**Kick-off: flat servo motor with holding brake**

Builders of small machine tools and packaging lines want a short AC servo motor for ball screws, belt pulleys and gearheads. Many of these axes are vertical, so the motor needs a holding brake and a position encoder. We plan 20,000 a year at a factory cost of no more than 120 euros, cables included.

**Rating.** 400 W at 3000 rpm, 5000 rpm top speed. Torque 1.27 N m continuous, 3.82 N m peak. The 400 V class amplifier gives 1.4 A continuous and 4.4 A peak. Insulation to IEC 60034-1.

**Brake.** It holds rated torque whenever its supply is off. The supply is 24 V, plus or minus 10 %. Its duty is holding, with an occasional emergency stop.

**Encoder.** 13 bits a turn, sent serially on one data pair. The amplifier supplies 5 V. Homing after power-up is acceptable; a battery is not.

**Machine interface**
- Flange 80 mm square, pilot 70 h7 and 3 mm high, four M6 bolts on a 90 mm circle, tightened from the motor side.
- Shaft 14 h6, reaching 30 mm from the mounting face, key 5 x 5 x 16, M5 thread in the end.
- Shaft load 245 N radial, 5 mm from the tip, and 68 N thrust into the motor.
- The mounting plate is metal, at least 250 mm square and 6 mm thick.

**Room and mass**
- No more than 135 mm behind the mounting face.
- Rigid cable outlets on one side only, no more than 30 mm beyond it.
- The machine's cables end in M23 couplings, six poles for power and seventeen for signals, clipped 200 mm from the motor.
- No more than 3 kg with cables.

**Environment.** 0 to 40 °C, IP55 except where the shaft leaves the flange.

Processes and suppliers are open.

## Design

**What sets the size**

400 W at 314 rad/s is 1.27 N m. Three cases govern: continuous torque with the heat leaving through the flange, 245 N near the shaft tip, and a brake that must hold without current yet open at 21.6 V when hot. Rotor, brake and encoder share 135 mm.

**A wide, short rotor**

Torque grows with the square of rotor diameter. A 34 mm rotor, 31 mm long, needs a shear of 23 kPa in the gap: 2π × 0.017² × 0.031 × 23,000 = 1.3 N m. A slimmer 25 mm rotor would need 57 mm of iron, and the motor would grow from 118.5 to about 145 mm. The wide rotor wins.

The M6 bolts need recesses in the body's corners. With flats 50 mm wide and recesses of radius 8, the nearest recess is 38.7 mm from the axis, so a 72 mm stator keeps 2.7 mm of frame there.

Twelve teeth and eight poles give short end turns. Cogging repeats every 15°, so the rotor has two rows of magnets set 7.5° apart. At 5000 rpm a 2.9 g magnet pulls 12 N on 148 mm² of glue, under 0.1 MPa, so no band is needed.

Separate teeth would hold more copper, but they add twelve joints that must stay round. The cost aim favours a one-piece ring, stamped in 0.5 mm electrical steel and wound by needle. Each tooth takes 270 turns of 0.28 mm wire. I estimate 1.35 N m at 1.4 A and 3.82 N m at 4.4 A. Copper loss is 3 × 1.4² × 7.2 Ω = 42 W cold. Epoxy cast round the windings carries heat to the frame. Aramid liners stand 3 mm out of the iron at both ends for the insulation test.

**Five housings, not one**

One casting over stator and brake would be 89.5 mm deep. At 1° of draft its wall would change by 1.6 mm, more than half of the 2.7 mm beside the stator, and nobody could reach the plugs inside. I split the body into flange, frame, bracket, brake housing and encoder cover: 10 + 51.5 + 6.5 + 31.5 + 19 = 118.5 mm.

The frame has a constant section, so it is extruded 6063, sawn and bored. The other four are die-cast A380. At 20,000 a year the dies cost less than milling them from bar, and casting forms ribs, bosses and cored holes. It asks for 0.6 to 1.2° of outside draft and 0.6 mm of stock on turned faces. Iron instead of aluminium would add about 1 kg to some 0.6 kg of housings and break the mass limit.

Each joint is a 73 mm spigot with an O-ring squeezed from 1.5 to 1.15 mm. Four M4 x 90 screws clamp flange to brake housing.

**Shaft and bearings**

The shaft is C45, turned and ground. The radial load puts 245 × 121 / 90.5 = 328 N on the front bearing and 83 N on the rear one. Bending at the front bearing is 245 N × 30.5 mm = 7.5 N m, or 23 MPa in 15 mm; the circlip groove beside it sees 21 MPa before its notch effect. The peak torque's 7 MPa of shear makes that 24 MPa, and even a notch factor of 4 gives only 97 MPa, where C45 stands some 250 MPa in rotating bending.

A 6202 in front has a dynamic rating of over 7 kN. With 84 N of preload its equivalent load is 0.56 × 328 + 2.1 × 84 = 360 N, a rating life of about 40,000 h at 3000 rpm. A lip and a screwed spring plate hold it in the flange. The rear 6001 floats, pressed forward by two nested wave washers: 2 × 42 = 84 N. Length errors of 0.35 mm leave 70 N against the 68 N thrust, but washers 5 % weak would leave 66.5 N. The price is tight lengths on five pieces, and a spring plate that carries the preload.

**A brake that closes by springs**

A permanent-magnet brake has less play, but its coil must cancel the magnet, and too much current closes it again. Here current runs from 0.38 A (26.4 V, cold) to 0.23 A (21.6 V, 110 °C). A spring brake only needs enough.

Six springs of about 22 N press an armature on a lined disc, and the disc on a fixed plate. At a mean radius of 25 mm, two faces hold 134 × 0.025 × 2 × 0.35 = 2.3 N m, and 1.3 N m if friction falls to 0.2. The coil takes 24² / 70 = 8.2 W. I estimate 215 N of pull, hot and at low voltage, over the widest new gap of 0.24 mm.

The inner pole lies 0.04 mm lower than the outer, so remanence cannot hold the brake open. Armature, plate and disc are stamped DC01; the two rubbing plates are case-hardened and ground. The magnet body and splined hub are sintered. The lining is pressed round the disc and faced. Turned spacers, graded in length, set the gap to 0.20 to 0.24 mm.

**Reading position beside a brake coil**

A magnetic sensor on the shaft end is cheaper, but the shaft runs through the brake magnet and can carry stray field to it. I choose a glass disc with 2048 lines; four counts a line give 8192, which is 13 bits. A shim sets the gap between disc and mask to 0.4 mm. A moulded PPS holder carries the lamp and sets the board's height, and two dowels place the board. The receiver gives six signals, too many for one data pair, so the board's rear face carries a counter, a serial driver and a 3.3 V regulator. The tallest stands 1.8 mm high in the 4.8 mm under the cover. The air there reaches about 95 °C, so lamp, receiver and these three chips are of the 125 °C grade.

**Cables on tails**

Even the shorter M23 coupling has a shell 56 mm long, so it cannot stand on a side with 30 mm of room. Both couplings hang on short cables. The power cable enters through a moulded nylon base that is also the gland's body: no separate metal fitting, and no earth of its own. Two flat plugs and an earth lug pass a 13 x 4.6 mm window in the bracket. The earth lug sits on bare metal. A moulded block squeezes a rubber bush onto the encoder cable.

**Bought and small parts**

Bearings, magnets, O-rings, screws, code disc and connectors are bought; the gland base's gasket and the cable bush are moulded rubber. The retainer is stamped, the balance rings are turned brass, and the winding insulators are moulded.

**Order of assembly**

The wound stator drops into the hot frame and is potted. Flange and bracket follow, then the phase plug and the earth lug. The brake is gauged on the bench, placed over the finished rotor and made captive by hub and rear bearing. Rotor and brake enter together from the rear. Housing and screws close the body. The code disc is turned to the rotor's zero, centred under a microscope and glued.

Four M3 screws open the encoder. Changing the brake means pulling the rear bearing and setting the code disc again.

**Check against the brief**

The model below is drawn without the changes called for under brake torque, encoder and shaft load, and it can't be released until they are in.

- Torque, 400 W and 5000 rpm: to be tested, with winding temperature on the specified plate. The estimated voltage at 5000 rpm is 320 V at most.
- Insulation: to be tested.
- Brake torque: missed. I calculate 2.3 N m at friction 0.35, but only about 1.3 N m at friction 0.2 and a gap worn to 0.35 mm, with hardly any margin: springs 5 % weak would hold 1.22 N m, less than the rated 1.27. A vertical axis could drop its load, so the brake needs stronger springs and a deeper coil of thicker wire that still lifts them at 21.6 V. Both forces have to be worked out, and the cost is heat, mass and some of the 16.5 mm of length still free. Heat and wear in an emergency stop also need testing.
- Brake release at 21.6 V: to be tested. The estimate holds until wear opens the gap to 0.35 mm.
- Encoder: resolution met, with 8192 counts and no battery. Supply and wiring met: 5 V and one data pair, with counter, serial driver and regulator on the board. I estimate 0.1 A at most: 20 mA for the lamp, 15 for the receiver, 10 for the counter and 3.3 V / 60 Ω = 55 for the driver while it sends. The counter's program has to follow the amplifier's data format, which the buyer has yet to name. The signal at 5000 rpm and 95 °C is to be tested. The board's JST GH connector is rated to only 85 °C, so one for at least 105 °C must replace it.
- Flange, pilot, bolts, shaft, key and thread: met, with 80 mm square, 70 h7 x 3, four 7 mm holes on 90 mm, 14 h6 reaching 30 mm, 5 x 5 x 16 and M5. The recesses give each 10 mm bolt head 12.6 mm of room.
- Shaft load: strength of bearings and shaft met, by the sums above. At the worst lengths the preload exceeds the thrust by only 2 N, which weak washers use up, and the spring plate gives under it. A third nested washer is needed, in a seat 0.3 mm deeper; the plate has to be worked out for its 126 N, which still leaves the front bearing a rating life of over 20,000 h, and axial play is to be tested.
- Length: met, 118.5 mm of 135. Outlets: met, 23.3 mm of 30 to the end of the cable tie.
- Coupling reach: met, about 280 mm for signals and 300 mm for power, with the couplings, where 200 is asked.
- Mass: met, 2.6 kg of 3, with cables.
- IP55 and 0 to 40 °C: to be tested. There is no oil seal on the shaft, so a wet gearbox needs its own.
- Cost: not costed, so the 120 euros aren't shown; they need quotes for 20,000 a year. The extruded frame, die-cast housings, one-piece stator, stamped brake plates and nylon gland base serve it.

A further weak spot: the braked shaft has about 1° of play, from the splines (0.1 mm at radius 12.25), the hub key (0.02 at 7) and the armature's guides (0.2 at 30.25). The buyer has yet to say whether a vertical axis can take it; if not, these fits must be closer.

design.py (build123d, millimetres) builds the pieces and their assembly, and ends with product, the parts list, where each made piece names the folder of its shop programs. Part 1 of 3:

FILE: design.py
"""Flat AC servo motor: 400 W, 400 V, 3000 rpm, with a 24 V holding brake and a 13-bit optical encoder.

Pieces are drawn with z along the shaft, toward the rear. Z_... is a distance behind the mounting face.
"""
from math import cos, hypot, radians, sin, tan

from build123d import *
from build123d.topology import topo_explore_connected_faces


# Body
SIDE, FLAT_W, RECESS_R, EDGE_R = 80, 50, 8, 1.5
Z_FRAME, Z_BRACKET, Z_HOUSING, Z_COVER, LENGTH = 10, 61.5, 68, 99.5, 118.5
FRAME_L, BRACKET_L, HOUSING_L, COVER_L = Z_BRACKET - Z_FRAME, Z_HOUSING - Z_BRACKET, Z_COVER - Z_HOUSING, LENGTH - Z_COVER
SEAM = 0.4
STOCK, CAST_R, LEAD_IN = 0.6, 0.5, 0.3  # machining stock and inside corners of castings, chamfer of fits
FLANGE_DRAFT, BRACKET_DRAFT, HOUSING_DRAFT, COVER_DRAFT, CORE_DRAFT = 1.2, 1, 0.6, 0.8, 2.5

# Spigots and O-rings of the four housing joints
SPIGOT_D, SPIGOT_PLAY, SPIGOT_H, SPIGOT_BORE, SOCKET_H, STATOR_ROOM_D = 73, 0.03, 4, 68, 4.3, 68.8
ORING_D, ORING_CORD, GROOVE_D, GROOVE_W, GROOVE_AT, ORING_LEAD = 70, 1.5, 70.7, 2, 0.9, 0.5
BODY_SCREW_AT, BODY_SCREW_L, BODY_HOLE, BODY_HEAD_D, BODY_HEAD_H = (-20, 35.2), 90, 4.5, 7.2, 5.5
BODY_TAP = 7.2

# Front flange: pilot 70 h7, four holes for M6 on a circle of 90
FLANGE_T, CORNER_R, FLANGE_EDGE_R, BOLT_PCD, BOLT_HOLE = 8, 8, 1, 90, 7
EDGE_BREAK = 0.3  # on the cut edges that a fitter's hand meets
PILOT_D, PILOT_H, PILOT_BORE = 70, 3, 62
FLANGE_FLOOR, FRONT_BOSS_D, FRONT_LIP_D, FRONT_LIP_T = 3.5, 40, 30, 1.2
RETAINER_D, RETAINER_BORE, RETAINER_T, RETAINER_PCD, RETAINER_TAP = 60, 29, 0.8, 53, 6.1
RETAINER_NIP = 0.17  # even the narrowest bearing (0.12 under size) stands proud of its seat, and the retainer springs on it
BOSS_D, RIB_W, RIB_H, M3_HOLE = 7, 2.4, 4, 3.4

# Bearings as bore, outside, width, inner ring's outside: 6202 located, 6001 floating
FRONT_BEARING, REAR_BEARING = (15, 35, 11, 21.4), (12, 28, 8, 17.1)
Z_REAR_BEARING, WAVES, WAVE_D, WAVE_BORE, WAVE_T, WAVE_H = 92, 2, 27.6, 23, 0.3, 1.3  # two nested washers press with 84 N, more than the rated thrust

# Shaft: end 14 h6 with a key DIN 6885 A 5 x 5 x 16 and an M5 thread; its shoulder stands 0.5 proud of the pilot
SHAFT_D, SHAFT_OUT = 14, 30
END_KEY, HUB_KEY = (5, 16, 3, -20), (3, 8, 1.8, 87.2)  # width, length, depth of the keyway, middle
KEY_FIT, KEY_END_PLAY, END_TAP = 0.02, 0.2, 8
JOURNAL_FIT, SLIP_PLAY, GLUE_PLAY, Z_JOURNAL, CLIP_D, CLIP_T, CLIP_SLOT = 0.01, 0.02, 0.05, -3.5, 14.3, 1, 1.1
COLLAR_D, CORE_BORE, NECK_D, HUB_BORE, STUB_D, STUB_TAP = 20, 18, 16, 14, 6, 9.6
CORE_SEAT_D = CORE_BORE - GLUE_PLAY

# Stator: 12 teeth; with warm magnets 1.35 N m at 1.4 A and 3.82 N m at 4.4 A, and at most 320 V at 5000 rpm
TEETH, SHEETS, SHEET_T, Z_STACK = 12, 62, 0.5, 19.5
STACK_L = SHEETS * SHEET_T
STATOR_D, SHRINK_FIT, STATOR_BORE, STATOR_STOP_D = 72, 0.09, 35, 71  # a frame at 95 C gives up 0.055 of the fit
TOOTH_W, TIP_X, YOKE_X, SLOT_MOUTH = 5.2, 18.7, 31.4, 2.4
PEG_PCD, PEG_HOLE, PEG_PLAY, PEG_H = 67, 2, 0.2, 2  # these holes line up the sheets, and then the insulators
LINER_T, LINER_OUT, SEPARATOR_T, SEPARATOR_R = 0.2, 3, 0.25, (19.3, 32.2)  # a liner stands 3 out of the iron at each end
INSULATOR_D, CHEEK_T, CHEEK_W, CHEEK_H, WALL_D, WALL_H, REST_D, REST_H = 69.6, 1.2, 8.4, 6.2, 67, 6.4, 1.6, 7.2  # heights above the iron
GATE_FLAT_Y = INSULATOR_D / 2 - 0.7  # the gate's stub, 0.5 at most, stays inside the rim and clear of the frame
PIN_D, PIN_L, PIN_X, PIN_Y, PIN_SUNK, PIN_PLAY = 0.8, 5.3, 32.2, 2.2, 2.4, 0.05
COIL_X, COIL_HEAD, NEEDLE_LANE, WIRE_D = (20, YOKE_X - LINER_T), (3, 3.6), 1.4, 0.4
POT_BORE, POT_END_D, POT_FRONT_H, POT_BOND, POT_CAP_H, POT_FENCE_T, POT_FENCE_H = 35.4, 67.6, (6.5, 7.4), 0.05, 1.6, 1.2, 6.5
STAR_D, STAR_BORE, STAR_T, STAR_PIN_HOLE, PHASE_R, PHASE_HOLE = 67, 36, 1.2, 1.1, 24, 1.3
PHASE_ANGLES = {"U": 10, "V": 36, "W": 23}
Z_MIDDLE, Z_STAR = Z_STACK + STACK_L / 2, Z_STACK + STACK_L + REST_H
Z_POT_END = Z_STAR + STAR_T + POT_CAP_H

# Rotor: 8 poles in two staggered rows
POLES, STAGGER, CORE_D, CORE_RIB_W, CORE_RIB_H = 8, 7.5, 28, 1.2, 0.7
TAB_W, TAB_H, TAB_PLAY = 2.9, 0.8, 0.1  # each sheet's tab runs in a groove of the shaft
ROTOR_D, MAGNET_EDGE, MAGNET_ARC, MAGNET_L = 34, 1.2, 39.4, 15.4
BALANCE_D, BALANCE_BORE, BALANCE_T = 31, CORE_SEAT_D - 0.05, 2.5  # brass grows with heat, and stays tight

# Bracket and wiring
BRAKE_PLAY, BRACKET_BOSS_H, BASE_BOSS_X = 0.2, 6, 33
EARTH_R, EARTH_ANGLE, EARTH_SPOT_D, Z_EARTH, EARTH_BOSS_H = 28.5, 225, 10, 65.1, 4.3  # the screw lies clear between the stator's potting and the brake
LUG_T, LUG_L, LUG_D, LUG_ANGLE, LOCK_T = 0.5, 10, 3, 100, 0.4
WINDOW_W, WINDOW_H, WINDOW_DEPTH, Z_WINDOW = 13, 4.6, 10, Z_BRACKET + BRACKET_L / 2
BRAKE_LEAD_AT, BRAKE_LEAD_HOLE, LEAD_SLEEVE = (22, 0), 4, (3.9, 3)
CONTACT_PITCH, CRIMP_PLUG, CRIMP_WALL, CRIMP_SOCKET_X = 3, (10, 3.9), 0.9, (-7, 4)  # the flat plugs pass the window
SOCKET_R, MOTOR_SOCKET_ANGLE, BRAKE_SOCKET_ANGLE = 25, 75, 310

# Brake: 6 springs of 22 N on two faces at radius 25 hold 2.3 N m with a friction of 0.35, and still 1.3 with 0.2
# At 110 C and 21.6 V the coil pulls 215 N over the widest new gap of 0.24, and lifts the springs until wear has opened it to 0.35
BRAKE_D, BRAKE_PCD, POT_CORE_BORE, POT_CORE_H, POLE_IN_D, POLE_OUT_D, POT_CORE_BACK = 68, 60.5, 21, 16, 36, 52, 3.5
POLE_SUNK = 0.04  # the inner pole never touches the armature, so remanence can't keep the brake open
BRAKE_FOOT, BRAKE_HEAD_D, BRAKE_TAP, BRAKE_COIL_H, BRAKE_RESIN = 5, 5.9, 7.8, 12, 0.3
SPRING_D, SPRING_WIRE, SPRING_COILS, SPRING_FREE, SPRING_POCKET_D, SPRING_POCKET = 5, 0.8, 8, 14.4, 5.3, 11
AIR_GAP, ARMATURE_T, PLATE_T, PLATE_BORE, SPACER_D, SPACER_BORE, GUIDE_PLAY = 0.22, 2.9, 2.4, 36, 5.5, 3.2, 0.2
DISC_D, DISC_T, SCALLOPS, SCALLOP_D, LINING_D, LINING_BORE, LINING_T = 51, 1.5, 12, 3, 54, 46, 4
SPLINES, SPLINE_ROOT_D, SPLINE_TIP_D, SPLINE_W, SPLINE_PLAY, SPLINE_L, SPLINE_LEAD = 12, 23, 26, 2.6, 0.05, 3, 0.4
HUB_D, Z_HUB, HUB_END_PLAY, HUB_KEYWAY, Z_SPLINES = 20, 83, 0.2, 1.4, 87.9
FIX_ANGLE, SPRING_ANGLE, SPACER_ANGLE = 15, 45, 75
SPRING_L, SPACER_L, HUB_L = SPRING_POCKET + AIR_GAP, AIR_GAP + ARMATURE_T + LINING_T, Z_REAR_BEARING - HUB_END_PLAY - Z_HUB
Z_POLES = Z_HOUSING + POT_CORE_H
Z_ARMATURE, Z_PLATE = Z_POLES + AIR_GAP, Z_POLES + SPACER_L
Z_LINING, DISC_SUNK = Z_ARMATURE + ARMATURE_T, (LINING_T - DISC_T) / 2

# Brake housing
HOUSING_WALL, REAR_BOSS_D, REAR_BOSS_H, REAR_LIP_D, HOLDER_BOSS_H, LUG_CORE_L = 3.5, 32, 3.6, 13, 5, 21

# Encoder cover
COVER_INSET, COVER_EDGE_R, COVER_SCREW_AT, NOTCH_W, NOTCH_H, NOTCH_R = 0.15, 1, (20.5, 35.5), 7, 4, 2.5
COVER_WALL, COVER_SCREW_L, COVER_TAP, CABLE_HOLE = 2.5, 20, 5.9, 6.5
OUTLET_BOSS_D, OUTLET_BOSS_X, OUTLET_TAP = 6.8, 35.3, 4.7

# Encoder: 2048 lines on a track of radius 20
HOLDER_D, HOLDER_H, HOLDER_WALL, HOLDER_PCD, HOLDER_BOSS_D, HOLDER_HOLE, HOLDER_PLAY = 60, 10.5, 1.4, 52, 5.6, 2.9, 0.2
DOWEL_D, DOWEL_L, DOWEL_ANGLE, DOWEL_BORE, DOWEL_HOLE, DOWEL_SLOT, DOWEL_WAY = 2.5, 16, 150, 2.48, 2.55, 3.1, 2.8  # two dowels put the board on the tracks
TRACK_R, LAMP_SEAT, LAMP_D, LAMP_RIM_D, LAMP_H, LAMP_LEG, LAMP_PITCH, LAMP_LEG_R = 20, 2, 4.7, 5.4, 5.1, 0.5, 2.54, 25.5
LAMP_CUP_D, LAMP_CUP_H, LAMP_SLOT, TRACK_ANGLE = 7.4, 4, 3.4, 270
TRACKS = {"W": (18.7, 0.5), "V": (19.25, 0.5), "lines": (TRACK_R, 0.9), "index": (20.75, 0.5), "U": (21.3, 0.5)}  # radius and width
WINDOW_MARGIN, WINDOW_L, INDEX_ARC, CHROME_T = 0.12, 2, 1, 0.05
Z_DISC_HUB, DISC_HUB_D, DISC_HUB_H, DISC_SEAT_H, HUB_PROUD = 104, 20, 4.7, 3.2, 1.2  # the hub is clamped even on the thinnest shim
SHIM_D, SHIM_T = 12, 0.6  # chosen from 0.1 to 1.2 for a gap of 0.4 between disc and mask; the lengths that set it add up to under 0.5 either way
Z_STUB = Z_DISC_HUB - SHIM_T
CODE_D, CODE_BORE, CODE_T, CODE_PLAY, MASK_T, RECEIVER_W, RECEIVER_H = 44, 12, 1, 0.3, 0.5, 4, 0.9  # the play is the room to centre the disc in
BOARD_T, BOARD_BORE, SOCKET_Y, SOCKET_SIZE, WASHER_D, WASHER_T = 1.2, 12, 21, (9.5, 4.1, 4.2), 9, 0.8
COUNTER, DRIVER, REGULATOR = ((9, 9, 1.6), (-17, 0)), ((5, 6, 1.75), (13, 10)), ((6.5, 7, 1.8), (13, -10))  # size over the legs, and middle on the board's rear face
Z_BOARD, Z_SHAFT_END = Z_COVER + HOLDER_H, Z_DISC_HUB + DISC_HUB_H - HUB_PROUD

# Power outlet: the base is the gland's body, with a seal ring and a pressure screw M12 x 1.5 in it
Z_GLAND, BASE_W, BASE_BACK, BASE_T, BASE_ROUND_D, BASE_BOSS_D, BASE_BOSS_H = 61, 30, 14.5, 2.4, 17.6, 16.8, 13.5
BASE_NECK_H, BASE_HEX_AF, BASE_HEX_END, BASE_MOUTH_D = 5, 15, 10.5, 14.4
BASE_SCREW_Y, BASE_SCREW_SEAT, BASE_HEAD_D, BASE_TAP = 11, 1.2, 6, 6.7
BASE_ROOM_D, BASE_ROOM_H, BASE_FOOT_D, GASKET_T, GASKET_SET, GASKET_LAND, GASKET_LAND_D = 13.2, 3.7, 5.6, 1.5, 1.15, 1.2, 16
SLEEVE_T, SLEEVE_L, SLEEVE_HOLLOW, SLEEVE_OVER, LEAD_D, LEAD_PITCH = 0.7, 7, 3, 0.35, 1.3, 2
GLAND_D, GLAND_PITCH, GLAND_AF, GLAND_HEAD_H = 12, 1.5, 13, 3
GLAND_BORE, LEDGE_H, SEAL_T, SEAL_SET, GLAND_NOSE = 7.6, 4.5, 4.8, 4, 0.5
GLAND_CORE, GLAND_SHANK, GLAND_H = GLAND_D - GLAND_PITCH, BASE_BOSS_H - LEDGE_H - SEAL_SET, BASE_BOSS_H + GLAND_HEAD_H
GLAND_TAP = GLAND_SHANK - GLAND_NOSE + 1.5 * GLAND_PITCH
POWER_CABLE_D, ENCODER_CABLE_D, TIE_D, TIE_L = 7, 5.5, 9.5, 4.6

# Encoder outlet
Z_OUTLET, OUTLET_SEAT_X, OUTLET_W, OUTLET_L, OUTLET_H, OUTLET_R = 106.4, 39.4, 24, 12, 9.5, 2
OUTLET_SCREW_Y, OUTLET_NOTCH_W, OUTLET_SCREW_SEAT, OUTLET_HOLE = 8.5, 5.4, 6, 5.9
OUTLET_WALL, BUSH_D, BUSH_L, BUSH_ROOM, BUSH_NECK_L, BUSH_NECK_BORE = 1.4, 8.6, 9, 7.8, 4, 4.6

# Labels as width, height and middle; M23 couplings as cable end, heading and length
LABEL_T, LABEL_R, RATING_LABEL, APPROVAL_LABEL, WARNING_LABEL = 0.1, 0.8, (34, 24, -2, 31.7), (21, 27, -13.5, -1.5), (18, 21, 8, -1.5)
PLUG_D, PLUG_THREAD_D, PLUG_THREAD_L = 26, 23, 11
POWER_PLUG, ENCODER_PLUG = ((-119, 54), 35, 66), ((7, 42), 0, 56)

UP = (Align.CENTER, Align.CENTER, Align.MIN)
DOWN = (Align.CENTER, Align.CENTER, Align.MAX)


def polar(radius, angle):
    return radius * cos(radians(angle)), radius * sin(radians(angle))


def turned(point, angle):
    """A point, with or without a corner radius, turned about the axis."""
    c, s = polar(1, angle)
    return point[0] * c - point[1] * s, point[0] * s + point[1] * c, *point[2:]


def around(points, count):
    return [turned(point, 360 * k / count) for k in range(count) for point in points]


def circle_of(diameter, count, start=0):
    return around([polar(diameter / 2, start)], count)


def lean(height, angle=CORE_DRAFT):
    return height * tan(radians(angle))


def outline(corners, plane=Plane.XY):
    """A sketch through corners (x, y) or (x, y, radius)."""
    with BuildSketch(plane) as sketch:
        Polygon(*[corner[:2] for corner in corners], align=None)
        for radius in {corner[2] for corner in corners if len(corner) > 2}:
            spots = [Vector(corner[:2]) for corner in corners if corner[2:] == (radius,)]
            fillet([v for v in sketch.vertices() if any((Vector(v) - spot).length < 1e-4 for spot in spots)], radius)
    return sketch.sketch


def profile(corners):
    """A half section through corners (radius, z), to revolve about z."""
    return outline(corners, Plane.XZ)


def ring(outside, bore, height, edge=0):
    with BuildPart() as part:
        with BuildSketch():
            Circle(outside / 2)
            Circle(bore / 2, mode=Mode.SUBTRACT)
        extrude(amount=height)
        if edge:
            chamfer(part.edges().filter_by(GeomType.CIRCLE), edge)
    return part.part


def sheet(corners, thickness):
    with BuildPart() as part:
        extrude(outline(corners), thickness)
    return part.part


def oblong(width, height, radius):
    return [(x * width / 2, y * height / 2, radius) for x, y in ((1, 1), (-1, 1), (-1, -1), (1, -1))]


def tapped(size, pitch, depth):
    """A blind tapped hole, going down from z = 0: the thread, then the drill's run-out and point."""
    core, end = (size - pitch) / 2, depth + 2 * pitch
    with BuildPart() as hole:
        revolve(profile([(0, 0), (size / 2, 0), (size / 2, -depth), (core, -depth), (core, -end), (0, -end - lean(core, 20))]), Axis.Z)
    return hole.part


def body_corners(inset=0):
    """The body's section: four flats, and recesses that let a key reach the flange bolts."""
    far, near = SIDE / 2 - inset, FLAT_W / 2 - inset
    return around([(far, near, EDGE_R), (near, near, RECESS_R), (near, far, EDGE_R)], 4)


BODY_SCREWS = around([BODY_SCREW_AT], 4)
LUG_CORES = [(-x, y) for x, y in BODY_SCREWS]
COVER_SCREWS = around([COVER_SCREW_AT], 4)
BOLTS = circle_of(BOLT_PCD, 4, 45)
RETAINER_SCREWS = circle_of(RETAINER_PCD, 3, 90)
BRAKE_SCREWS = circle_of(BRAKE_PCD, 3, FIX_ANGLE)
SPRINGS = circle_of(BRAKE_PCD, 6, SPRING_ANGLE)
SPACERS = circle_of(BRAKE_PCD, 3, SPACER_ANGLE)
HOLDER_SCREWS = circle_of(HOLDER_PCD, 3)
DOWELS = circle_of(HOLDER_PCD, 2, DOWEL_ANGLE)
PEGS = circle_of(PEG_PCD, 3)
EARTH_AT = polar(EARTH_R, EARTH_ANGLE)
SPIGOT_R, SWING_R = (SPIGOT_D - SPIGOT_PLAY) / 2, 56


def spigot(z, way):
    """A turned spigot with its O-ring groove, from root to tip."""
    steps = [(SPIGOT_R, 0), (SPIGOT_R, GROOVE_AT), (GROOVE_D / 2, GROOVE_AT), (GROOVE_D / 2, GROOVE_AT + GROOVE_W),
             (SPIGOT_R, GROOVE_AT + GROOVE_W), (SPIGOT_R, SPIGOT_H - LEAD_IN), (SPIGOT_R - LEAD_IN, SPIGOT_H)]
    return [(r, z + way * h) for r, h in steps]


def spigot_cut(z, way):
    """What the lathe takes off a joint face and its spigot."""
    tip, clear, inner = z + way * SPIGOT_H, z + way * 2 * SPIGOT_H, SPIGOT_D / 2 - 6
    return [(SWING_R, z), *spigot(z, way), (inner, tip), (inner, clear), (SWING_R, clear)]


def cast_spigot(z, way, bore=SPIGOT_BORE):
    """A spigot as cast: outer root, outer tip, inner tip."""
    tip = z + way * (SPIGOT_H + STOCK)
    return [(SPIGOT_R + STOCK, z + way * STOCK), (SPIGOT_R + STOCK - lean(SPIGOT_H), tip), (bore / 2, tip)]


def socket(z, way):
    """The bore that takes a spigot, from mouth to floor."""
    return [(SPIGOT_D / 2 + ORING_LEAD, z), (SPIGOT_D / 2, z + way * GROOVE_AT), (SPIGOT_D / 2, z + way * SOCKET_H)]


def socket_cut():
    return [(SWING_R, 0), *socket(0, 1), (0, SOCKET_H), (0, -2 * STOCK), (SWING_R, -2 * STOCK)]


def inside_corners(part):
    """The sharp inside edges of a casting, out to the root of its spigots."""
    def hollow(edge):
        spot = edge @ 0.5
        first, *others = [Face(face).normal_at(spot) for face in topo_explore_connected_faces(edge, part)]
        return others and first.get_angle(others[0]) > 20 and part.is_inside(spot + 0.05 * (first - others[0]).normalized())
    return [edge for edge in part.edges() if hypot((edge @ 0.5).X, (edge @ 0.5).Y) < SPIGOT_R + 1 and hollow(edge)]


def side_plane(x, z):
    """A face on the cable side: its x runs to the rear, its z outward."""
    return Plane((-x, 0, z), x_dir=(0, 0, 1), z_dir=(-1, 0, 0))


# ---------------------------------------------------------------- housings

def flange_casting():
    seat_r, seat_l, top = FRONT_BEARING[1] / 2 - 0.35, FRONT_BEARING[2] - STOCK, FRONT_BEARING[2] + FRONT_LIP_T
    lip_r, tip = FRONT_LIP_D / 2 - 0.4, -PILOT_H - STOCK
    with BuildPart() as casting:
        extrude(outline(oblong(SIDE, SIDE, CORNER_R), Plane.XY.offset(-STOCK)), FLANGE_T + STOCK, taper=FLANGE_DRAFT)
        fillet(casting.faces().sort_by(Axis.Z)[-1].edges(), FLANGE_EDGE_R)
        extrude(outline(body_corners(), Plane.XY.offset(-STOCK)), Z_FRAME + 2 * STOCK, taper=FLANGE_DRAFT)
        Cylinder(SPIGOT_D / 2, 4 * Z_FRAME, mode=Mode.SUBTRACT)
        revolve(profile([  # pilot, floor, bearing boss and spigot
            (SPIGOT_R + STOCK, -STOCK), *cast_spigot(Z_FRAME, 1, STATOR_ROOM_D),
            (STATOR_ROOM_D / 2 - lean(Z_FRAME), FLANGE_FLOOR, 1.5), (FRONT_BOSS_D / 2 + lean(top - FLANGE_FLOOR), FLANGE_FLOOR, 1.5),
            (FRONT_BOSS_D / 2, top), (lip_r - lean(top - seat_l), top), (lip_r, seat_l), (seat_r - lean(seat_l), seat_l), (seat_r, -STOCK),
            (PILOT_BORE / 2 - STOCK, -STOCK), (PILOT_BORE / 2 - STOCK + lean(PILOT_H), tip),
            (PILOT_D / 2 + STOCK - lean(PILOT_H), tip), (PILOT_D / 2 + STOCK, -STOCK)]), Axis.Z)
        with BuildSketch(Plane.XY.offset(FLANGE_FLOOR - 1)):  # ribs
            with PolarLocations((FRONT_BOSS_D + STATOR_ROOM_D) / 4, 6, 30):
                Rectangle((STATOR_ROOM_D - FRONT_BOSS_D) / 2 + 2, RIB_W)
        extrude(amount=RIB_H + 1, taper=CORE_DRAFT)
        with BuildSketch(Plane.XY.offset(FLANGE_FLOOR - 1)):  # bosses for the retainer
            with Locations(*RETAINER_SCREWS):
                Circle(BOSS_D / 2)
        extrude(amount=BOSS_D - 0.5, taper=CORE_DRAFT)
        with BuildSketch(Plane.XY.offset(Z_FRAME + STOCK)):  # cores in the idle lugs
            with Locations(*LUG_CORES):
                Circle(BODY_HOLE / 2 + 0.3)
        extrude(amount=FLANGE_FLOOR - Z_FRAME - STOCK, taper=CORE_DRAFT, mode=Mode.SUBTRACT)
        fillet(casting.edges(Select.LAST).group_by(Axis.Z)[0], CAST_R)
        with BuildSketch(Plane.XY.offset(Z_FRAME + STOCK)):  # cored leads for the body screws
            with Locations(*BODY_SCREWS):
                Circle(1.5)
        extrude(amount=-BODY_TAP - STOCK, taper=1.5, mode=Mode.SUBTRACT)
        with BuildSketch(Plane.XY.offset(-STOCK)):  # cored bolt holes
            with Locations(*BOLTS):
                Circle(BOLT_HOLE / 2 - 0.3)
        extrude(amount=FLANGE_T + STOCK, taper=CORE_DRAFT, mode=Mode.SUBTRACT)
        fillet(inside_corners(casting.solid()), CAST_R)
    return casting.part


PILOT = [(PILOT_D / 2, 0), (PILOT_D / 2, LEAD_IN - PILOT_H), (PILOT_D / 2 - LEAD_IN, -PILOT_H)]
FRONT_SEAT = [(PILOT_BORE / 2 + EDGE_BREAK, -PILOT_H), (PILOT_BORE / 2, EDGE_BREAK - PILOT_H), (PILOT_BORE / 2, RETAINER_NIP),
              (FRONT_BEARING[1] / 2 + LEAD_IN, RETAINER_NIP), (FRONT_BEARING[1] / 2, RETAINER_NIP + LEAD_IN), (FRONT_BEARING[1] / 2, FRONT_BEARING[2]),
              (FRONT_LIP_D / 2, FRONT_BEARING[2]), (FRONT_LIP_D / 2, FRONT_BEARING[2] + FRONT_LIP_T + 1)]


def make_front_flange():
    with BuildPart() as flange:
        add(flange_casting())
        revolve(profile([(SWING_R, 0), *PILOT, *FRONT_SEAT, (0, FRONT_SEAT[-1][1]), (0, -2 * PILOT_H), (SWING_R, -2 * PILOT_H)]), Axis.Z, mode=Mode.SUBTRACT)
        revolve(profile(spigot_cut(Z_FRAME, 1)), Axis.Z, mode=Mode.SUBTRACT)
        with Locations(*BOLTS):
            Cylinder(BOLT_HOLE / 2, 2 * Z_FRAME, mode=Mode.SUBTRACT)
        mouths = flange.edges(Select.LAST).filter_by(GeomType.CIRCLE)
        mounting_face = flange.faces().filter_by(Plane.XY).filter_by_position(Axis.Z, -0.01, 0.01)[0]
        chamfer(mouths + mounting_face.outer_wire().edges(), EDGE_BREAK)
        with Locations(*[Pos(x, y, Z_FRAME) for x, y in BODY_SCREWS]):
            add(tapped(4, 0.7, BODY_TAP), mode=Mode.SUBTRACT)
        with Locations(*[Pos(x, y) * Rot(180, 0, 0) for x, y in RETAINER_SCREWS]):
            add(tapped(3, 0.5, RETAINER_TAP), mode=Mode.SUBTRACT)
    return flange.part


FRAME_FRONT = [*socket(0, 1), (STATOR_STOP_D / 2, SOCKET_H), (STATOR_STOP_D / 2, Z_STACK - Z_FRAME)]
FRAME_REAR = [*socket(FRAME_L, -1), (STATOR_D / 2, FRAME_L - SOCKET_H - 1), (STATOR_D / 2, Z_STACK - Z_FRAME), FRAME_FRONT[-1]]


def make_stator_frame():
    with BuildPart() as frame:
        extrude(outline(body_corners()), FRAME_L)
        with Locations(*BODY_SCREWS, *LUG_CORES):  # screw channels
            Cylinder(BODY_HOLE / 2, FRAME_L, align=UP, mode=Mode.SUBTRACT)
        revolve(profile([(0, 0), *FRAME_FRONT, *FRAME_REAR[-2::-1], (0, FRAME_L)]), Axis.Z, mode=Mode.SUBTRACT)
    return frame.part


def bracket_casting():
    back, register = BRACKET_L + STOCK, (BRAKE_D + BRAKE_PLAY) / 2 - STOCK
    with BuildPart() as casting:
        extrude(outline(body_corners(), Plane.XY.offset(back)), -BRACKET_L - 2 * STOCK, taper=BRACKET_DRAFT)
        Cylinder(SPIGOT_D / 2, 4 * BRACKET_L, mode=Mode.SUBTRACT)
        revolve(profile([*cast_spigot(0, -1, STATOR_ROOM_D), (register, back), (SPIGOT_R + STOCK, back)]), Axis.Z)  # an open ring, wired from the rear
        with BuildSketch(Plane.XY.offset(back)):  # bosses for the brake, tied to the rim
            with PolarLocations(BRAKE_PCD / 2 + BOSS_D / 8, 3, FIX_ANGLE):
                SlotCenterToCenter(BOSS_D / 4, BOSS_D + 0.4)
            with Locations(*[(-BASE_BOSS_X, y) for y in (-BASE_SCREW_Y, BASE_SCREW_Y)]):  # and for the gland base
                SlotCenterToCenter(2, BOSS_D - 1)
        extrude(amount=-BRACKET_BOSS_H - STOCK, taper=CORE_DRAFT)
        with BuildSketch(Plane.XY.offset(back)):  # earth boss
            with PolarLocations(EARTH_R + BOSS_D / 3, 1, EARTH_ANGLE):
                SlotCenterToCenter(2 * BOSS_D / 3, BOSS_D + 0.4)
        extrude(amount=Z_EARTH - EARTH_BOSS_H - Z_BRACKET - back, taper=CORE_DRAFT)
        with Locations(*[(x, y, -STOCK) for x, y in BODY_SCREWS + LUG_CORES]):
            Cone(BODY_HOLE / 2, BODY_HOLE / 2 + lean(back + STOCK), back + STOCK, align=UP, mode=Mode.SUBTRACT)
        fillet(inside_corners(casting.solid()), CAST_R)
        revolve(profile([*cast_spigot(BRACKET_L, 1, 2 * (register + lean(SPIGOT_H))), (register, back)]), Axis.Z)  # the rear spigot
        fillet([edge for edge in inside_corners(casting.solid()) if hypot((edge @ 0.5).X, (edge @ 0.5).Y) > SPIGOT_R], CAST_R)
    return casting.part


BRAKE_SEAT = [((BRAKE_D + BRAKE_PLAY) / 2 + LEAD_IN, BRACKET_L + SPIGOT_H), ((BRAKE_D + BRAKE_PLAY) / 2, BRACKET_L + SPIGOT_H - LEAD_IN),
              ((BRAKE_D + BRAKE_PLAY) / 2, BRACKET_L), (EARTH_R - BOSS_D, BRACKET_L)]


def make_bracket():
    with BuildPart() as bracket:
        add(bracket_casting())
        revolve(profile(spigot_cut(0, -1)), Axis.Z, mode=Mode.SUBTRACT)
        revolve(profile(spigot_cut(BRACKET_L, 1)), Axis.Z, mode=Mode.SUBTRACT)
        revolve(profile([*BRAKE_SEAT, (BRAKE_SEAT[-1][0], BRAKE_SEAT[0][1])]), Axis.Z, mode=Mode.SUBTRACT)
        joint_face = bracket.faces().filter_by(Plane.XY).filter_by_position(Axis.Z, BRACKET_L - 0.01, BRACKET_L + 0.01)
        chamfer(max(joint_face, key=lambda face: face.bounding_box().size.X).outer_wire().edges(), SEAM)
        with Locations((*EARTH_AT, Z_EARTH - Z_BRACKET)):  # the earth lug's seat is spot-faced, and kept free of paint
            Cylinder(EARTH_SPOT_D / 2, BRACKET_L, align=UP, mode=Mode.SUBTRACT)
        with Locations(*BRAKE_SCREWS, EARTH_AT):
            Cylinder(3 / 2, 2 * BRACKET_L, mode=Mode.SUBTRACT)
        side = side_plane(SIDE / 2, Z_WINDOW - Z_BRACKET)
        with BuildSketch(side):  # window for the leads
            SlotOverall(WINDOW_W, WINDOW_H, rotation=90)
        extrude(amount=-WINDOW_DEPTH, mode=Mode.SUBTRACT)
        with Locations(*[side.location * Pos(0, y) for y in (-BASE_SCREW_Y, BASE_SCREW_Y)]):
            add(tapped(3, 0.5, BASE_TAP), mode=Mode.SUBTRACT)
    return bracket.part


BOSS_FRONT = Z_REAR_BEARING - Z_HOUSING
SEAT_END = BOSS_FRONT + REAR_BEARING[2] + WAVE_H + (WAVES - 1) * WAVE_T
REAR_SEAT = [(REAR_BEARING[1] / 2 + LEAD_IN, BOSS_FRONT), (REAR_BEARING[1] / 2, BOSS_FRONT + LEAD_IN), (REAR_BEARING[1] / 2, SEAT_END),
             (REAR_LIP_D / 2, SEAT_END), (REAR_LIP_D / 2, HOUSING_L + REAR_BOSS_H + 1)]
HOLDER_ROOM_D = SPIGOT_BORE - 1


def housing_casting():
    back, wall, top = HOUSING_L + STOCK, HOUSING_L - HOUSING_WALL, HOUSING_L + REAR_BOSS_H
    room, seat, lip, boss = SPIGOT_D / 2 - 0.4, REAR_BEARING[1] / 2 - 0.35, REAR_LIP_D / 2 - 0.4, REAR_BOSS_D / 2
    with BuildPart() as casting:
        extrude(outline(body_corners(), Plane.XY.offset(-STOCK)), back + STOCK, taper=HOUSING_DRAFT)
        Cylinder(SPIGOT_D / 2, 4 * HOUSING_L, mode=Mode.SUBTRACT)
        revolve(profile([  # brake room, rear wall, bearing boss and spigot
            (room, -STOCK), (SPIGOT_R + STOCK, -STOCK), *cast_spigot(HOUSING_L, 1, HOLDER_ROOM_D - 0.8),
            (HOLDER_ROOM_D / 2 - 0.4 - lean(SPIGOT_H), back), (boss + STOCK, back), (boss + STOCK - lean(REAR_BOSS_H), top),
            (lip - lean(top - SEAT_END), top), (lip, SEAT_END - STOCK), (seat - lean(SEAT_END - BOSS_FRONT), SEAT_END - STOCK), (seat, BOSS_FRONT),
            (boss, BOSS_FRONT), (boss + lean(wall - BOSS_FRONT), wall, 1.5), (room - lean(wall, 1.8), wall, 2)]), Axis.Z)
        with BuildSketch(Plane.XY.offset(wall + 1)):  # bosses for the encoder
            with Locations(*HOLDER_SCREWS):
                Circle(BOSS_D / 2)
        extrude(amount=HOUSING_WALL - HOLDER_BOSS_H - 1, taper=CORE_DRAFT)
        mouth = BODY_HOLE / 2 + lean(back, 1)
        with Locations(*[(x, y, -STOCK) for x, y in BODY_SCREWS]):  # cored screw channels
            Cone(mouth, BODY_HOLE / 2, back + STOCK, align=UP, mode=Mode.SUBTRACT)
        with Locations(*[(x, y, -STOCK) for x, y in LUG_CORES]):
            Cone(mouth, mouth - lean(LUG_CORE_L, 1.5), LUG_CORE_L, align=UP, mode=Mode.SUBTRACT)
        fillet(inside_corners(casting.solid()), CAST_R)
    return casting.part


def make_brake_housing():
    with BuildPart() as housing:
        add(housing_casting())
        revolve(profile(socket_cut()), Axis.Z, mode=Mode.SUBTRACT)
        revolve(profile([(0, BOSS_FRONT), *REAR_SEAT, (0, REAR_SEAT[-1][1])]), Axis.Z, mode=Mode.SUBTRACT)
        revolve(profile(spigot_cut(HOUSING_L, 1)), Axis.Z, mode=Mode.SUBTRACT)
        with BuildSketch(Plane.XY.offset(HOUSING_L)):  # seat and pilot of the encoder holder
            Circle(HOLDER_ROOM_D / 2)
            Circle(REAR_BOSS_D / 2, mode=Mode.SUBTRACT)
        extrude(amount=SPIGOT_H, mode=Mode.SUBTRACT)
        with Locations(*[(x, y, HOUSING_L) for x, y in BODY_SCREWS]):
            Cylinder(BODY_HEAD_D / 2, BODY_HEAD_H, align=DOWN, mode=Mode.SUBTRACT)
        with Locations(*[(x, y, HOUSING_L) for x, y in COVER_SCREWS]):
            add(tapped(3, 0.5, COVER_TAP), mode=Mode.SUBTRACT)
        with Locations(*[(x, y, HOUSING_L) for x, y in HOLDER_SCREWS]):
            Cylinder(2.5 / 2, HOLDER_BOSS_H, align=DOWN, mode=Mode.SUBTRACT)
        with Locations(*[(x, y, HOUSING_L) for x, y in DOWELS]):  # reamed for the dowels
            Cylinder(DOWEL_BORE / 2, HOUSING_WALL, align=DOWN, mode=Mode.SUBTRACT)
    return housing.part


def cover_casting():
    room, roof, floor = SPIGOT_D / 2 - 0.4, COVER_L - COVER_WALL, COVER_L - NOTCH_H
    with BuildPart() as casting:
        extrude(outline(body_corners(COVER_INSET), Plane.XY.offset(-STOCK)), COVER_L + STOCK)
        draft(casting.faces().filter_by(Plane.XY, reverse=True), Plane.XY.offset(-STOCK), COVER_DRAFT)
        fillet(casting.faces().sort_by(Axis.Z)[-1].edges(), COVER_EDGE_R)
        with BuildSketch(Plane.XY.offset(COVER_L)):  # notches for the screw heads
            with Locations(*around([[v + NOTCH_W / 2 for v in COVER_SCREW_AT]], 4)):
                RectangleRounded(2 * NOTCH_W, 2 * NOTCH_W, NOTCH_R)
        extrude(amount=-NOTCH_H, taper=CORE_DRAFT, mode=Mode.SUBTRACT)
        revolve(profile([(0, -STOCK), (room, -STOCK), (room - lean(roof), roof, 2), (0, roof)]), Axis.Z, mode=Mode.SUBTRACT)
        with BuildSketch(Plane.XY.offset(roof)):  # bosses keep the holes for the outlet's screws blind
            with Locations(*[(-OUTLET_BOSS_X, y) for y in (-OUTLET_SCREW_Y, OUTLET_SCREW_Y)]):
                Circle(OUTLET_BOSS_D / 2)
        extrude(amount=SOCKET_H + LEAD_IN - roof, taper=CORE_DRAFT)
        with Locations(*[(x, y, -STOCK) for x, y in COVER_SCREWS]):
            Cone(M3_HOLE / 2 + lean(floor, 1.5), M3_HOLE / 2, floor + STOCK, align=UP, mode=Mode.SUBTRACT)
        with Locations(*[(x, y, -STOCK) for x, y in BODY_SCREWS]):  # cores in the idle lugs
            Cone(BODY_HOLE / 2 + 0.3, BODY_HOLE / 2 + 0.3 - lean(floor, 2), floor + STOCK, align=UP, mode=Mode.SUBTRACT)
    return casting.part


OUTLET_SEAT = (OUTLET_L + 4, OUTLET_W + 2, 3.5)  # length, width and corner of the milled seat, open to the front


def make_encoder_cover():
    with BuildPart() as cover:
        add(cover_casting())
        revolve(profile(socket_cut()), Axis.Z, mode=Mode.SUBTRACT)
        side = side_plane(OUTLET_SEAT_X, Z_OUTLET - Z_COVER)
        extrude(outline(oblong(*OUTLET_SEAT), side.shift_origin(side.origin - (0, 0, 1))), 1, mode=Mode.SUBTRACT)
        with BuildSketch(side):  # holes for the cable and the outlet's screws
            Circle(CABLE_HOLE / 2)
        extrude(amount=-6, mode=Mode.SUBTRACT)
        with Locations(*[side.location * Pos(0, y) for y in (-OUTLET_SCREW_Y, OUTLET_SCREW_Y)]):
            add(tapped(2.5, 0.45, OUTLET_TAP), mode=Mode.SUBTRACT)
    return cover.part


def make_bearing_retainer():
    with BuildPart() as retainer:
        add(ring(RETAINER_D, RETAINER_BORE, RETAINER_T))
        with Locations(*RETAINER_SCREWS):
            Hole(M3_HOLE / 2)
    return retainer.part


# ---------------------------------------------------------------- stator

def slot_corners(inset=0):
    """The slot between the tooth on +x and the next one, or the room inside its liner."""
    half = 180 / TEETH
    mouth_y = lambda x: lean(x, half) - (SLOT_MOUTH / 2 - inset) / cos(radians(half))
    inside, tip, back, flank_y = STATOR_BORE / 2 - 2, TIP_X + inset, YOKE_X - inset, TOOTH_W / 2 + inset
    flank = [(inside, mouth_y(inside)), (tip, mouth_y(tip), 0.3 + inset), (tip, flank_y), (back, flank_y)]
    return [*flank, (back, lean(back, half), 1 - inset), *[turned((x, -y, *r), 2 * half) for x, y, *r in flank[::-1]]]


def toothed_ring(outside, bore):
    with BuildSketch() as section:
        Circle(outside / 2)
        Circle(bore / 2, mode=Mode.SUBTRACT)
        with PolarLocations(0, TEETH):
            add(outline(slot_corners()), mode=Mode.SUBTRACT)
    return section.sketch


def make_stator_lamination():  # one ring, wound by a needle through the slots' mouths
    with BuildPart() as lamination:
        extrude(toothed_ring(STATOR_D + SHRINK_FIT, STATOR_BORE), SHEET_T)
        with Locations(*PEGS):
            Hole(PEG_HOLE / 2)
    return lamination.part


def make_slot_liner():  # one folded sheet lines the whole slot, from lip to lip
    with BuildPart() as liner:
        with BuildSketch():
            add(outline(slot_corners()))
            add(outline(slot_corners(LINER_T)), mode=Mode.SUBTRACT)
            Circle(POT_BORE / 2 + LINER_T, mode=Mode.SUBTRACT)
        extrude(amount=STACK_L / 2 + LINER_OUT, both=True)
    return liner.part


def make_phase_separator():  # slid into the needle's lane, between two coils and their end turns
    inner, outer = SEPARATOR_R
    with BuildPart() as separator:
        with PolarLocations((inner + outer) / 2, 1, 180 / TEETH):
            Box(outer - inner, SEPARATOR_T, STACK_L + 2 * WALL_H)
    return separator.part


PINS = [(PIN_X, -PIN_Y), (PIN_X, PIN_Y)]
PHASE_PADS = [polar(PHASE_R, angle) for angle in PHASE_ANGLES.values()]


def insulator_body(taper):
    with BuildPart() as body:
        extrude(toothed_ring(INSULATOR_D, POT_BORE), LINER_OUT)  # the pads under the end turns, flush with the liners
        with BuildSketch(Plane.XY.offset(LINER_OUT)):  # inner cheeks
            with PolarLocations(COIL_X[0] - CHEEK_T / 2, TEETH):
                Rectangle(CHEEK_T, CHEEK_W)
        extrude(amount=CHEEK_H - LINER_OUT, taper=taper)
        with BuildSketch(Plane.XY.offset(LINER_OUT)):  # outer wall
            Circle(WALL_D / 2)
            RegularPolygon(COIL_X[1], TEETH, major_radius=False, rotation=180 / TEETH, mode=Mode.SUBTRACT)
        extrude(amount=WALL_H - LINER_OUT, taper=taper)
        with BuildSketch(Plane.XY.offset(WALL_H)):  # rests for the star board
            with PolarLocations(PIN_X, TEETH):
                Circle(REST_D / 2)
        extrude(amount=REST_H - WALL_H)
    return body.part


def make_stator_insulator():
    with BuildPart() as insulator:
        add(insulator_body(0.6))
        split(bisect_by=Plane.XZ.offset(-GATE_FLAT_Y))  # a flat for the gate; neither it nor the weld line opposite lies at a peg
        with Locations(*PEGS):
            Cylinder((PEG_HOLE - PEG_PLAY) / 2, PEG_H, align=DOWN)
        chamfer(insulator.edges().group_by(Axis.Z)[0], LEAD_IN)
        with Locations(*[(x, y, WALL_H) for x, y in around(PINS, TEETH)]):
            Cylinder((PIN_D + PIN_PLAY) / 2, PIN_SUNK, align=DOWN, mode=Mode.SUBTRACT)
    return insulator.part


def coil_body():
    with BuildPart() as body:
        for x, head in zip(COIL_X, COIL_HEAD):
            with BuildSketch(Plane.YZ.offset(x)):
                RectangleRounded(2 * lean(x, 180 / TEETH) - NEEDLE_LANE / cos(radians(180 / TEETH)), STACK_L + 2 * (LINER_OUT + head), head)
        loft(ruled=True)
        for x, y in PINS:  # both ends of the wire, wrapped round their pins
            with Locations((x, y, STACK_L / 2 + WALL_H)):
                Box(3, WIRE_D, WIRE_D, align=(Align.MAX, Align.CENTER, Align.MIN))
                Cylinder(PIN_D / 2 + WIRE_D, 3 * WIRE_D / 2, align=UP)
    return body.part


def make_coil():  # 270 turns of 0.28 wire, 7.2 ohms; copper fills 45 % of the 37 mm2 beside the needle's lane; drawn as one body
    with BuildPart() as coil:
        add(coil_body())
        Box(2 * YOKE_X, TOOTH_W + 2 * LINER_T, STACK_L + 2 * LINER_OUT, mode=Mode.SUBTRACT)
        with Locations(*PINS):
            Hole(PIN_D / 2)
    return coil.part


def make_terminal_pin():
    with BuildPart() as pin:
        Cylinder(PIN_D / 2, PIN_L, align=UP)
        chamfer(pin.edges().filter_by(GeomType.CIRCLE), 0.2)
    return pin.part


def make_stator_potting():  # cast under vacuum in the frame: it locks the stack there, carries its heat off, and buries every live pin and pad
    with BuildPart() as wound:  # the room of one tooth's winding
        add([make_slot_liner(), coil_body()])
        with Locations((0, 0), polar(LINER_T, 180 / TEETH)):  # no resin gets behind the separator
            add(make_phase_separator())
        with Locations(*[(x, y, STACK_L / 2 + WALL_H - PIN_SUNK) for x, y in PINS]):
            Cylinder((PIN_D + PIN_PLAY) / 2, PIN_L, align=UP)
    bore, rim, narrow, wide = POT_BORE / 2, POT_END_D / 2, (STATOR_STOP_D - POT_BOND) / 2, (STATOR_D - POT_BOND) / 2
    stop, step, fence = Z_FRAME + SOCKET_H, Z_FRAME + FRAME_REAR[3][1], Z_POT_END + POT_FENCE_H
    section = [(bore, Z_STACK - POT_FRONT_H[0]), (rim, Z_STACK - POT_FRONT_H[1]), (rim, stop), (narrow, stop), (narrow, Z_MIDDLE), (wide, Z_MIDDLE), (wide, step),
               (rim, step), (rim, Z_POT_END), (bore + POT_FENCE_T, Z_POT_END), (bore + POT_FENCE_T, fence), (bore, fence)]  # the fence keeps the leads off the shaft
    with BuildPart() as potting:
        revolve(profile([(r, z - Z_MIDDLE) for r, z in section]), Axis.Z)
        extrude(toothed_ring(2 * SWING_R, STATOR_BORE), STACK_L / 2, both=True, mode=Mode.SUBTRACT)
        with Locations((0, 0, STACK_L / 2), Pos(0, 0, -STACK_L / 2) * Rot(180, 0, 0)):
            add(insulator_body(0), mode=Mode.SUBTRACT)  # without the resin round the gate's stub
        with PolarLocations(0, TEETH):
            add(wound.part, mode=Mode.SUBTRACT)
        with Locations((0, 0, Z_STAR - Z_MIDDLE)):
            add(ring(STAR_D, STAR_BORE, STAR_T), mode=Mode.SUBTRACT)
            with Locations(*PHASE_PADS):
                Cylinder(LEAD_D / 2, Z_POT_END - Z_STAR, align=UP, mode=Mode.SUBTRACT)
    return potting.part


def make_star_board():
    with BuildPart() as board:
        add(ring(STAR_D, STAR_BORE, STAR_T))
        with Locations(*around(PINS, TEETH)):
            Hole(STAR_PIN_HOLE / 2)
        with Locations(*PHASE_PADS):
            Hole(PHASE_HOLE / 2)
    return board.part


# ---------------------------------------------------------------- rotor

Z_CORE_SEAT, Z_NECK = Z_STACK - BALANCE_T, Z_STACK + STACK_L + BALANCE_T + 1
SHAFT_FRONT = [(SHAFT_D, -SHAFT_OUT, Z_JOURNAL), (FRONT_BEARING[0] + JOURNAL_FIT, Z_JOURNAL, FRONT_BEARING[2]), (COLLAR_D, FRONT_BEARING[2], Z_CORE_SEAT)]
SHAFT_REAR = [(STUB_D - SLIP_PLAY, Z_SHAFT_END, Z_STUB), (REAR_BEARING[0] + JOURNAL_FIT, Z_STUB, Z_REAR_BEARING), (HUB_BORE - SLIP_PLAY, Z_REAR_BEARING, Z_HUB),
              (NECK_D, Z_HUB, Z_NECK), (CORE_SEAT_D, Z_NECK, Z_CORE_SEAT)]  # diameter, from, to
TAB_GROOVE_W = TAB_W + TAB_PLAY
KEYWAYS = [  # diameter, width, length, depth, middle
    *[(size, width - KEY_FIT, length + KEY_END_PLAY, depth, z) for size, (width, length, depth, z) in ((SHAFT_D, END_KEY), (HUB_BORE - SLIP_PLAY, HUB_KEY))],
    (CORE_SEAT_D, TAB_GROOVE_W, Z_NECK - Z_STACK + TAB_GROOVE_W, TAB_H + TAB_PLAY, (Z_STACK + Z_NECK) / 2)]


def stepped(steps, stock=lambda size: 0):
    """The profile of a shaft's steps from its end inward, each with a square shoulder and a lead-in."""
    points, below = [], 0
    for size, start, end in steps:
        radius, way, edge = size / 2 + stock(size), 1 if end > start else -1, min(LEAD_IN, (size - below) / 5)
        edge += stock(size) / 2
        points += [(radius - edge, start), (radius, start + way * edge), (radius, end)]
        below = size
    return points


def make_shaft():
    with BuildPart() as shaft:
        revolve(profile([(0, -SHAFT_OUT), *stepped(SHAFT_FRONT), *stepped(SHAFT_REAR)[::-1], (0, Z_SHAFT_END)]), Axis.Z)
        with Locations((0, 0, -CLIP_SLOT)):  # circlip groove
            add(ring(COLLAR_D, CLIP_D, CLIP_SLOT), mode=Mode.SUBTRACT)
        for size, width, length, depth, z in KEYWAYS:
            with BuildSketch(Plane.ZX.offset(size / 2)):
                with Locations((z, 0)):
                    SlotOverall(length, width)
            extrude(amount=-depth, mode=Mode.SUBTRACT)
        with Locations(Pos(0, 0, -SHAFT_OUT) * Rot(180, 0, 0)):
            add(tapped(5, 0.8, END_TAP), mode=Mode.SUBTRACT)
        with Locations((0, 0, Z_SHAFT_END)):
            add(tapped(3, 0.5, STUB_TAP), mode=Mode.SUBTRACT)
    return shaft.part

def make_rotor_lamination():  # the poles stand half the stagger off the tab, so a pack turned over gives the second row
    with BuildPart() as lamination:
        with BuildSketch():
            Circle(CORE_D / 2)
            with PolarLocations(CORE_D / 2, POLES, 180 / POLES - STAGGER / 2):  # ribs that place the magnets
                RectangleRounded(2 * CORE_RIB_H, CORE_RIB_W, 0.3)
            Circle(CORE_BORE / 2, mode=Mode.SUBTRACT)
            with Locations((0, CORE_BORE / 2)):
                RectangleRounded(TAB_W, 2 * TAB_H, 0.3)
        extrude(amount=SHEET_T)
    return lamination.part


def make_magnet():  # crowned against cogging
    half, seat, edge = MAGNET_ARC / 2, CORE_D / 2, CORE_D / 2 + MAGNET_EDGE
    with BuildPart() as magnet:
        with BuildSketch():
            with BuildLine():
                ThreePointArc(polar(seat, -half), (seat, 0), polar(seat, half))
                Line(polar(seat, half), polar(edge, half))
                ThreePointArc(polar(edge, half), (ROTOR_D / 2, 0), polar(edge, -half))
                Line(polar(edge, -half), polar(seat, -half))
            make_face()
        extrude(amount=MAGNET_L / 2, both=True)
    return magnet.part


def make_balance_ring():
    return ring(BALANCE_D, BALANCE_BORE, BALANCE_T, LEAD_IN)


# ---------------------------------------------------------------- brake

def make_brake_magnet_body():
    with BuildPart() as body:
        add(ring(BRAKE_D, POT_CORE_BORE, POT_CORE_H))
        with Locations((0, 0, POT_CORE_BACK)):  # groove for the coil
            add(ring(POLE_OUT_D, POLE_IN_D, POT_CORE_H), mode=Mode.SUBTRACT)
        with Locations((0, 0, POT_CORE_H)):  # residual gap at the inner pole
            Cylinder(POLE_OUT_D / 2, POLE_SUNK, align=DOWN, mode=Mode.SUBTRACT)
        with Locations(BRAKE_LEAD_AT):
            Hole(BRAKE_LEAD_HOLE / 2)
        with Locations(*[(x, y, POT_CORE_H) for x, y in BRAKE_SCREWS]):
            CounterBoreHole(M3_HOLE / 2, BRAKE_HEAD_D / 2, POT_CORE_H - BRAKE_FOOT)
        with Locations(*[(x, y, POT_CORE_H) for x, y in SPRINGS]):
            Hole(SPRING_POCKET_D / 2, SPRING_POCKET)
        with Locations(*[(x, y, POT_CORE_H) for x, y in SPACERS]):
            add(tapped(3, 0.5, BRAKE_TAP), mode=Mode.SUBTRACT)
    return body.part


def make_brake_coil():  # 1280 turns of 0.236 wire, 70 ohms, taped, drawn as one body
    return ring(POLE_OUT_D - 2 * BRAKE_RESIN, POLE_IN_D + 2 * BRAKE_RESIN, BRAKE_COIL_H)


def make_brake_potting():
    with BuildPart() as potting:
        add(ring(POLE_OUT_D, POLE_IN_D, BRAKE_COIL_H + BRAKE_RESIN))
        add(make_brake_coil(), mode=Mode.SUBTRACT)
    return potting.part


def make_lead_sleeve():  # keeps the coil's leads off the edges of their hole
    return ring(*LEAD_SLEEVE, POT_CORE_BACK)


def make_brake_spring():
    return ring(SPRING_D, SPRING_D - 2 * SPRING_WIRE, SPRING_L)


NOTCH_PCD = BRAKE_PCD - GUIDE_PLAY


def notched_ring(bore, count, width):
    """A plate of the brake, with notches that are open to its rim."""
    with BuildSketch() as plan:
        Circle(BRAKE_D / 2)
        Circle(bore / 2, mode=Mode.SUBTRACT)
        with PolarLocations((NOTCH_PCD + width) / 2, count, FIX_ANGLE):
            SlotCenterToCenter(width, width, mode=Mode.SUBTRACT)
    return plan.sketch


def make_brake_armature():  # three notches ride on the spacers, and three let the brake's screws pass
    with BuildPart() as armature:
        extrude(notched_ring(POT_CORE_BORE, 6, SPACER_D + GUIDE_PLAY), ARMATURE_T)
    return armature.part


def spline_corners(play=0):
    root, tip, half = SPLINE_ROOT_D / 2 + 2 * play, SPLINE_TIP_D / 2 + 2 * play, SPLINE_W / 2 + play
    return around([(root, -half, 0.5), (tip, -half, 0.5), (tip, half, 0.5), (root, half, 0.5)], SPLINES)


def hub_blank(bore):
    with BuildPart() as hub:
        extrude(outline(spline_corners(), Plane.XY.offset(Z_SPLINES - Z_HUB)), SPLINE_L)
        chamfer(hub.edges().group_by(Axis.Z)[0], SPLINE_LEAD)
        Cylinder(HUB_D / 2, HUB_L, align=UP)
        with BuildSketch():
            Circle(bore / 2)
            with Locations((0, HUB_BORE / 2)):
                RectangleRounded(HUB_KEY[0] + SLIP_PLAY, 2 * HUB_KEYWAY, 0.2)
        extrude(amount=HUB_L, mode=Mode.SUBTRACT)
    return hub.part


def make_brake_hub():  # it slides on its key, between the shaft's shoulder and the rear bearing
    with BuildPart() as hub:
        add(hub_blank(HUB_BORE))
        Cone(HUB_BORE / 2 + LEAD_IN, HUB_BORE / 2, LEAD_IN, align=UP, mode=Mode.SUBTRACT)
    return hub.part


def make_brake_disc():  # the lining is keyed in its scallops
    with BuildPart() as disc:
        Cylinder(DISC_D / 2, DISC_T, align=UP)
        extrude(outline(spline_corners(SPLINE_PLAY)), DISC_T, mode=Mode.SUBTRACT)
        with PolarLocations(DISC_D / 2, SCALLOPS):
            Hole(SCALLOP_D / 2)
    return disc.part


def make_brake_lining():  # moulded round the disc's rim and then faced on both sides, so one size sets the gap
    with BuildPart() as lining:
        add(ring(LINING_D, LINING_BORE, LINING_T))
        with Locations((0, 0, DISC_SUNK)):
            add(make_brake_disc(), mode=Mode.SUBTRACT)
    return lining.part


def make_brake_plate():  # its notches let the brake's screws and their key pass
    with BuildPart() as plate:
        extrude(notched_ring(PLATE_BORE, 3, BRAKE_HEAD_D), PLATE_T)
        with Locations(*SPACERS):
            Hole(M3_HOLE / 2)
    return plate.part


def make_brake_spacer():
    return ring(SPACER_D, SPACER_BORE, SPACER_L)


# ---------------------------------------------------------------- encoder

def make_encoder_holder():
    outer, inner, bore = HOLDER_D / 2, HOLDER_D / 2 - HOLDER_WALL, (REAR_BOSS_D + HOLDER_PLAY) / 2
    with BuildPart() as holder:
        revolve(profile([(bore, 0), (outer + lean(HOLDER_H, 0.8), 0), (outer, HOLDER_H), (inner + lean(HOLDER_H, 0.8), HOLDER_H),
                         (inner, HOLDER_WALL, 0.7), (bore, HOLDER_WALL)]), Axis.Z)
        with BuildSketch():
            with PolarLocations(HOLDER_PCD / 2 + 0.3, 3):
                SlotCenterToCenter(0.6, HOLDER_BOSS_D + 0.4)
        extrude(amount=HOLDER_H, taper=1)
        with Locations(*HOLDER_SCREWS):
            Cone(HOLDER_HOLE / 2 + lean(HOLDER_H, 0.6), HOLDER_HOLE / 2, HOLDER_H, align=UP, mode=Mode.SUBTRACT)
        with Locations(*DOWELS):
            Hole(DOWEL_WAY / 2)
        with BuildSketch():  # the lamp's cup
            with Locations(polar(TRACK_R, TRACK_ANGLE)):
                Circle(LAMP_CUP_D / 2)
        extrude(amount=LAMP_CUP_H, taper=1)
        with BuildSketch(Plane.XY.offset(LAMP_CUP_H)):
            with Locations(polar(TRACK_R, TRACK_ANGLE)):
                Circle(LAMP_RIM_D / 2 + 0.08)
        extrude(amount=LAMP_SEAT - LAMP_CUP_H, taper=1, mode=Mode.SUBTRACT)
        with BuildSketch(Plane.XY.offset(LAMP_CUP_H)):  # a slot for its legs
            with Locations(Rot(0, 0, TRACK_ANGLE) * Pos(TRACK_R + 2, 0)):
                Rectangle(5, LAMP_SLOT)
        extrude(amount=HOLDER_WALL - LAMP_CUP_H, taper=1, mode=Mode.SUBTRACT)
    return holder.part


def make_lamp():  # a TO-46 can with a lens; its legs are bent up to the board
    with BuildPart() as lamp:
        revolve(profile([(0, 0), (LAMP_RIM_D / 2, 0), (LAMP_RIM_D / 2, 0.5), (LAMP_D / 2, 0.5), (LAMP_D / 2, LAMP_H, 2), (0, LAMP_H)]), Axis.Z)
        with Locations(*[(-LAMP_LEG / 2, y, -LAMP_LEG) for y in (-LAMP_PITCH / 2, LAMP_PITCH / 2)]):
            Box(LAMP_LEG_R - TRACK_R, LAMP_LEG, LAMP_LEG, align=(Align.MIN, Align.CENTER, Align.MIN))
            with Locations((LAMP_LEG_R - TRACK_R, 0)):
                Box(LAMP_LEG, LAMP_LEG, HOLDER_H + BOARD_T, align=(Align.MIN, Align.CENTER, Align.MIN))
    return lamp.part


DISC_HUB = [((CODE_BORE - CODE_PLAY) / 2 - LEAD_IN, DISC_HUB_H), ((CODE_BORE - CODE_PLAY) / 2, DISC_HUB_H - LEAD_IN), ((CODE_BORE - CODE_PLAY) / 2, DISC_SEAT_H),
            (DISC_HUB_D / 2, DISC_SEAT_H), (DISC_HUB_D / 2, 0)]


def make_disc_hub():
    with BuildPart() as hub:
        revolve(profile([(STUB_D / 2, DISC_HUB_H), *DISC_HUB, (STUB_D / 2 + 0.5, 0), (STUB_D / 2, 0.5)]), Axis.Z)
    return hub.part


def make_code_disc():  # the clear parts of its five tracks are drawn sunk, and the 2048 lines as one band
    period = 720 / POLES
    clear = {"lines": [(0, 360)], "index": [(TRACK_ANGLE - INDEX_ARC / 2, INDEX_ARC)],
             **{name: [(period * (k + phase / 3), period / 2) for k in range(POLES // 2)] for phase, name in enumerate("UVW")}}
    with BuildPart() as disc:
        add(ring(CODE_D, CODE_BORE, CODE_T))
        for name, (radius, width) in TRACKS.items():
            for start, arc in clear[name]:
                with BuildSketch(Plane.XZ.rotated((0, 0, start))):
                    with Locations((radius, CODE_T)):
                        Rectangle(width, 2 * CHROME_T)
                revolve(axis=Axis.Z, revolution_arc=arc, mode=Mode.SUBTRACT)
    return disc.part


def make_slit_mask():  # chrome on glass, a window over each track; that of the lines holds the gratings of A and B in turn, a quarter line apart
    with BuildPart() as mask:
        Box(RECEIVER_W, RECEIVER_W, MASK_T, align=DOWN)
        for name, (radius, width) in TRACKS.items():
            with Locations((radius - TRACK_R, 0, -MASK_T)):
                Box(width - 2 * WINDOW_MARGIN, WINDOW_L if name == "lines" else lean(radius, INDEX_ARC), CHROME_T, align=UP, mode=Mode.SUBTRACT)
    return mask.part
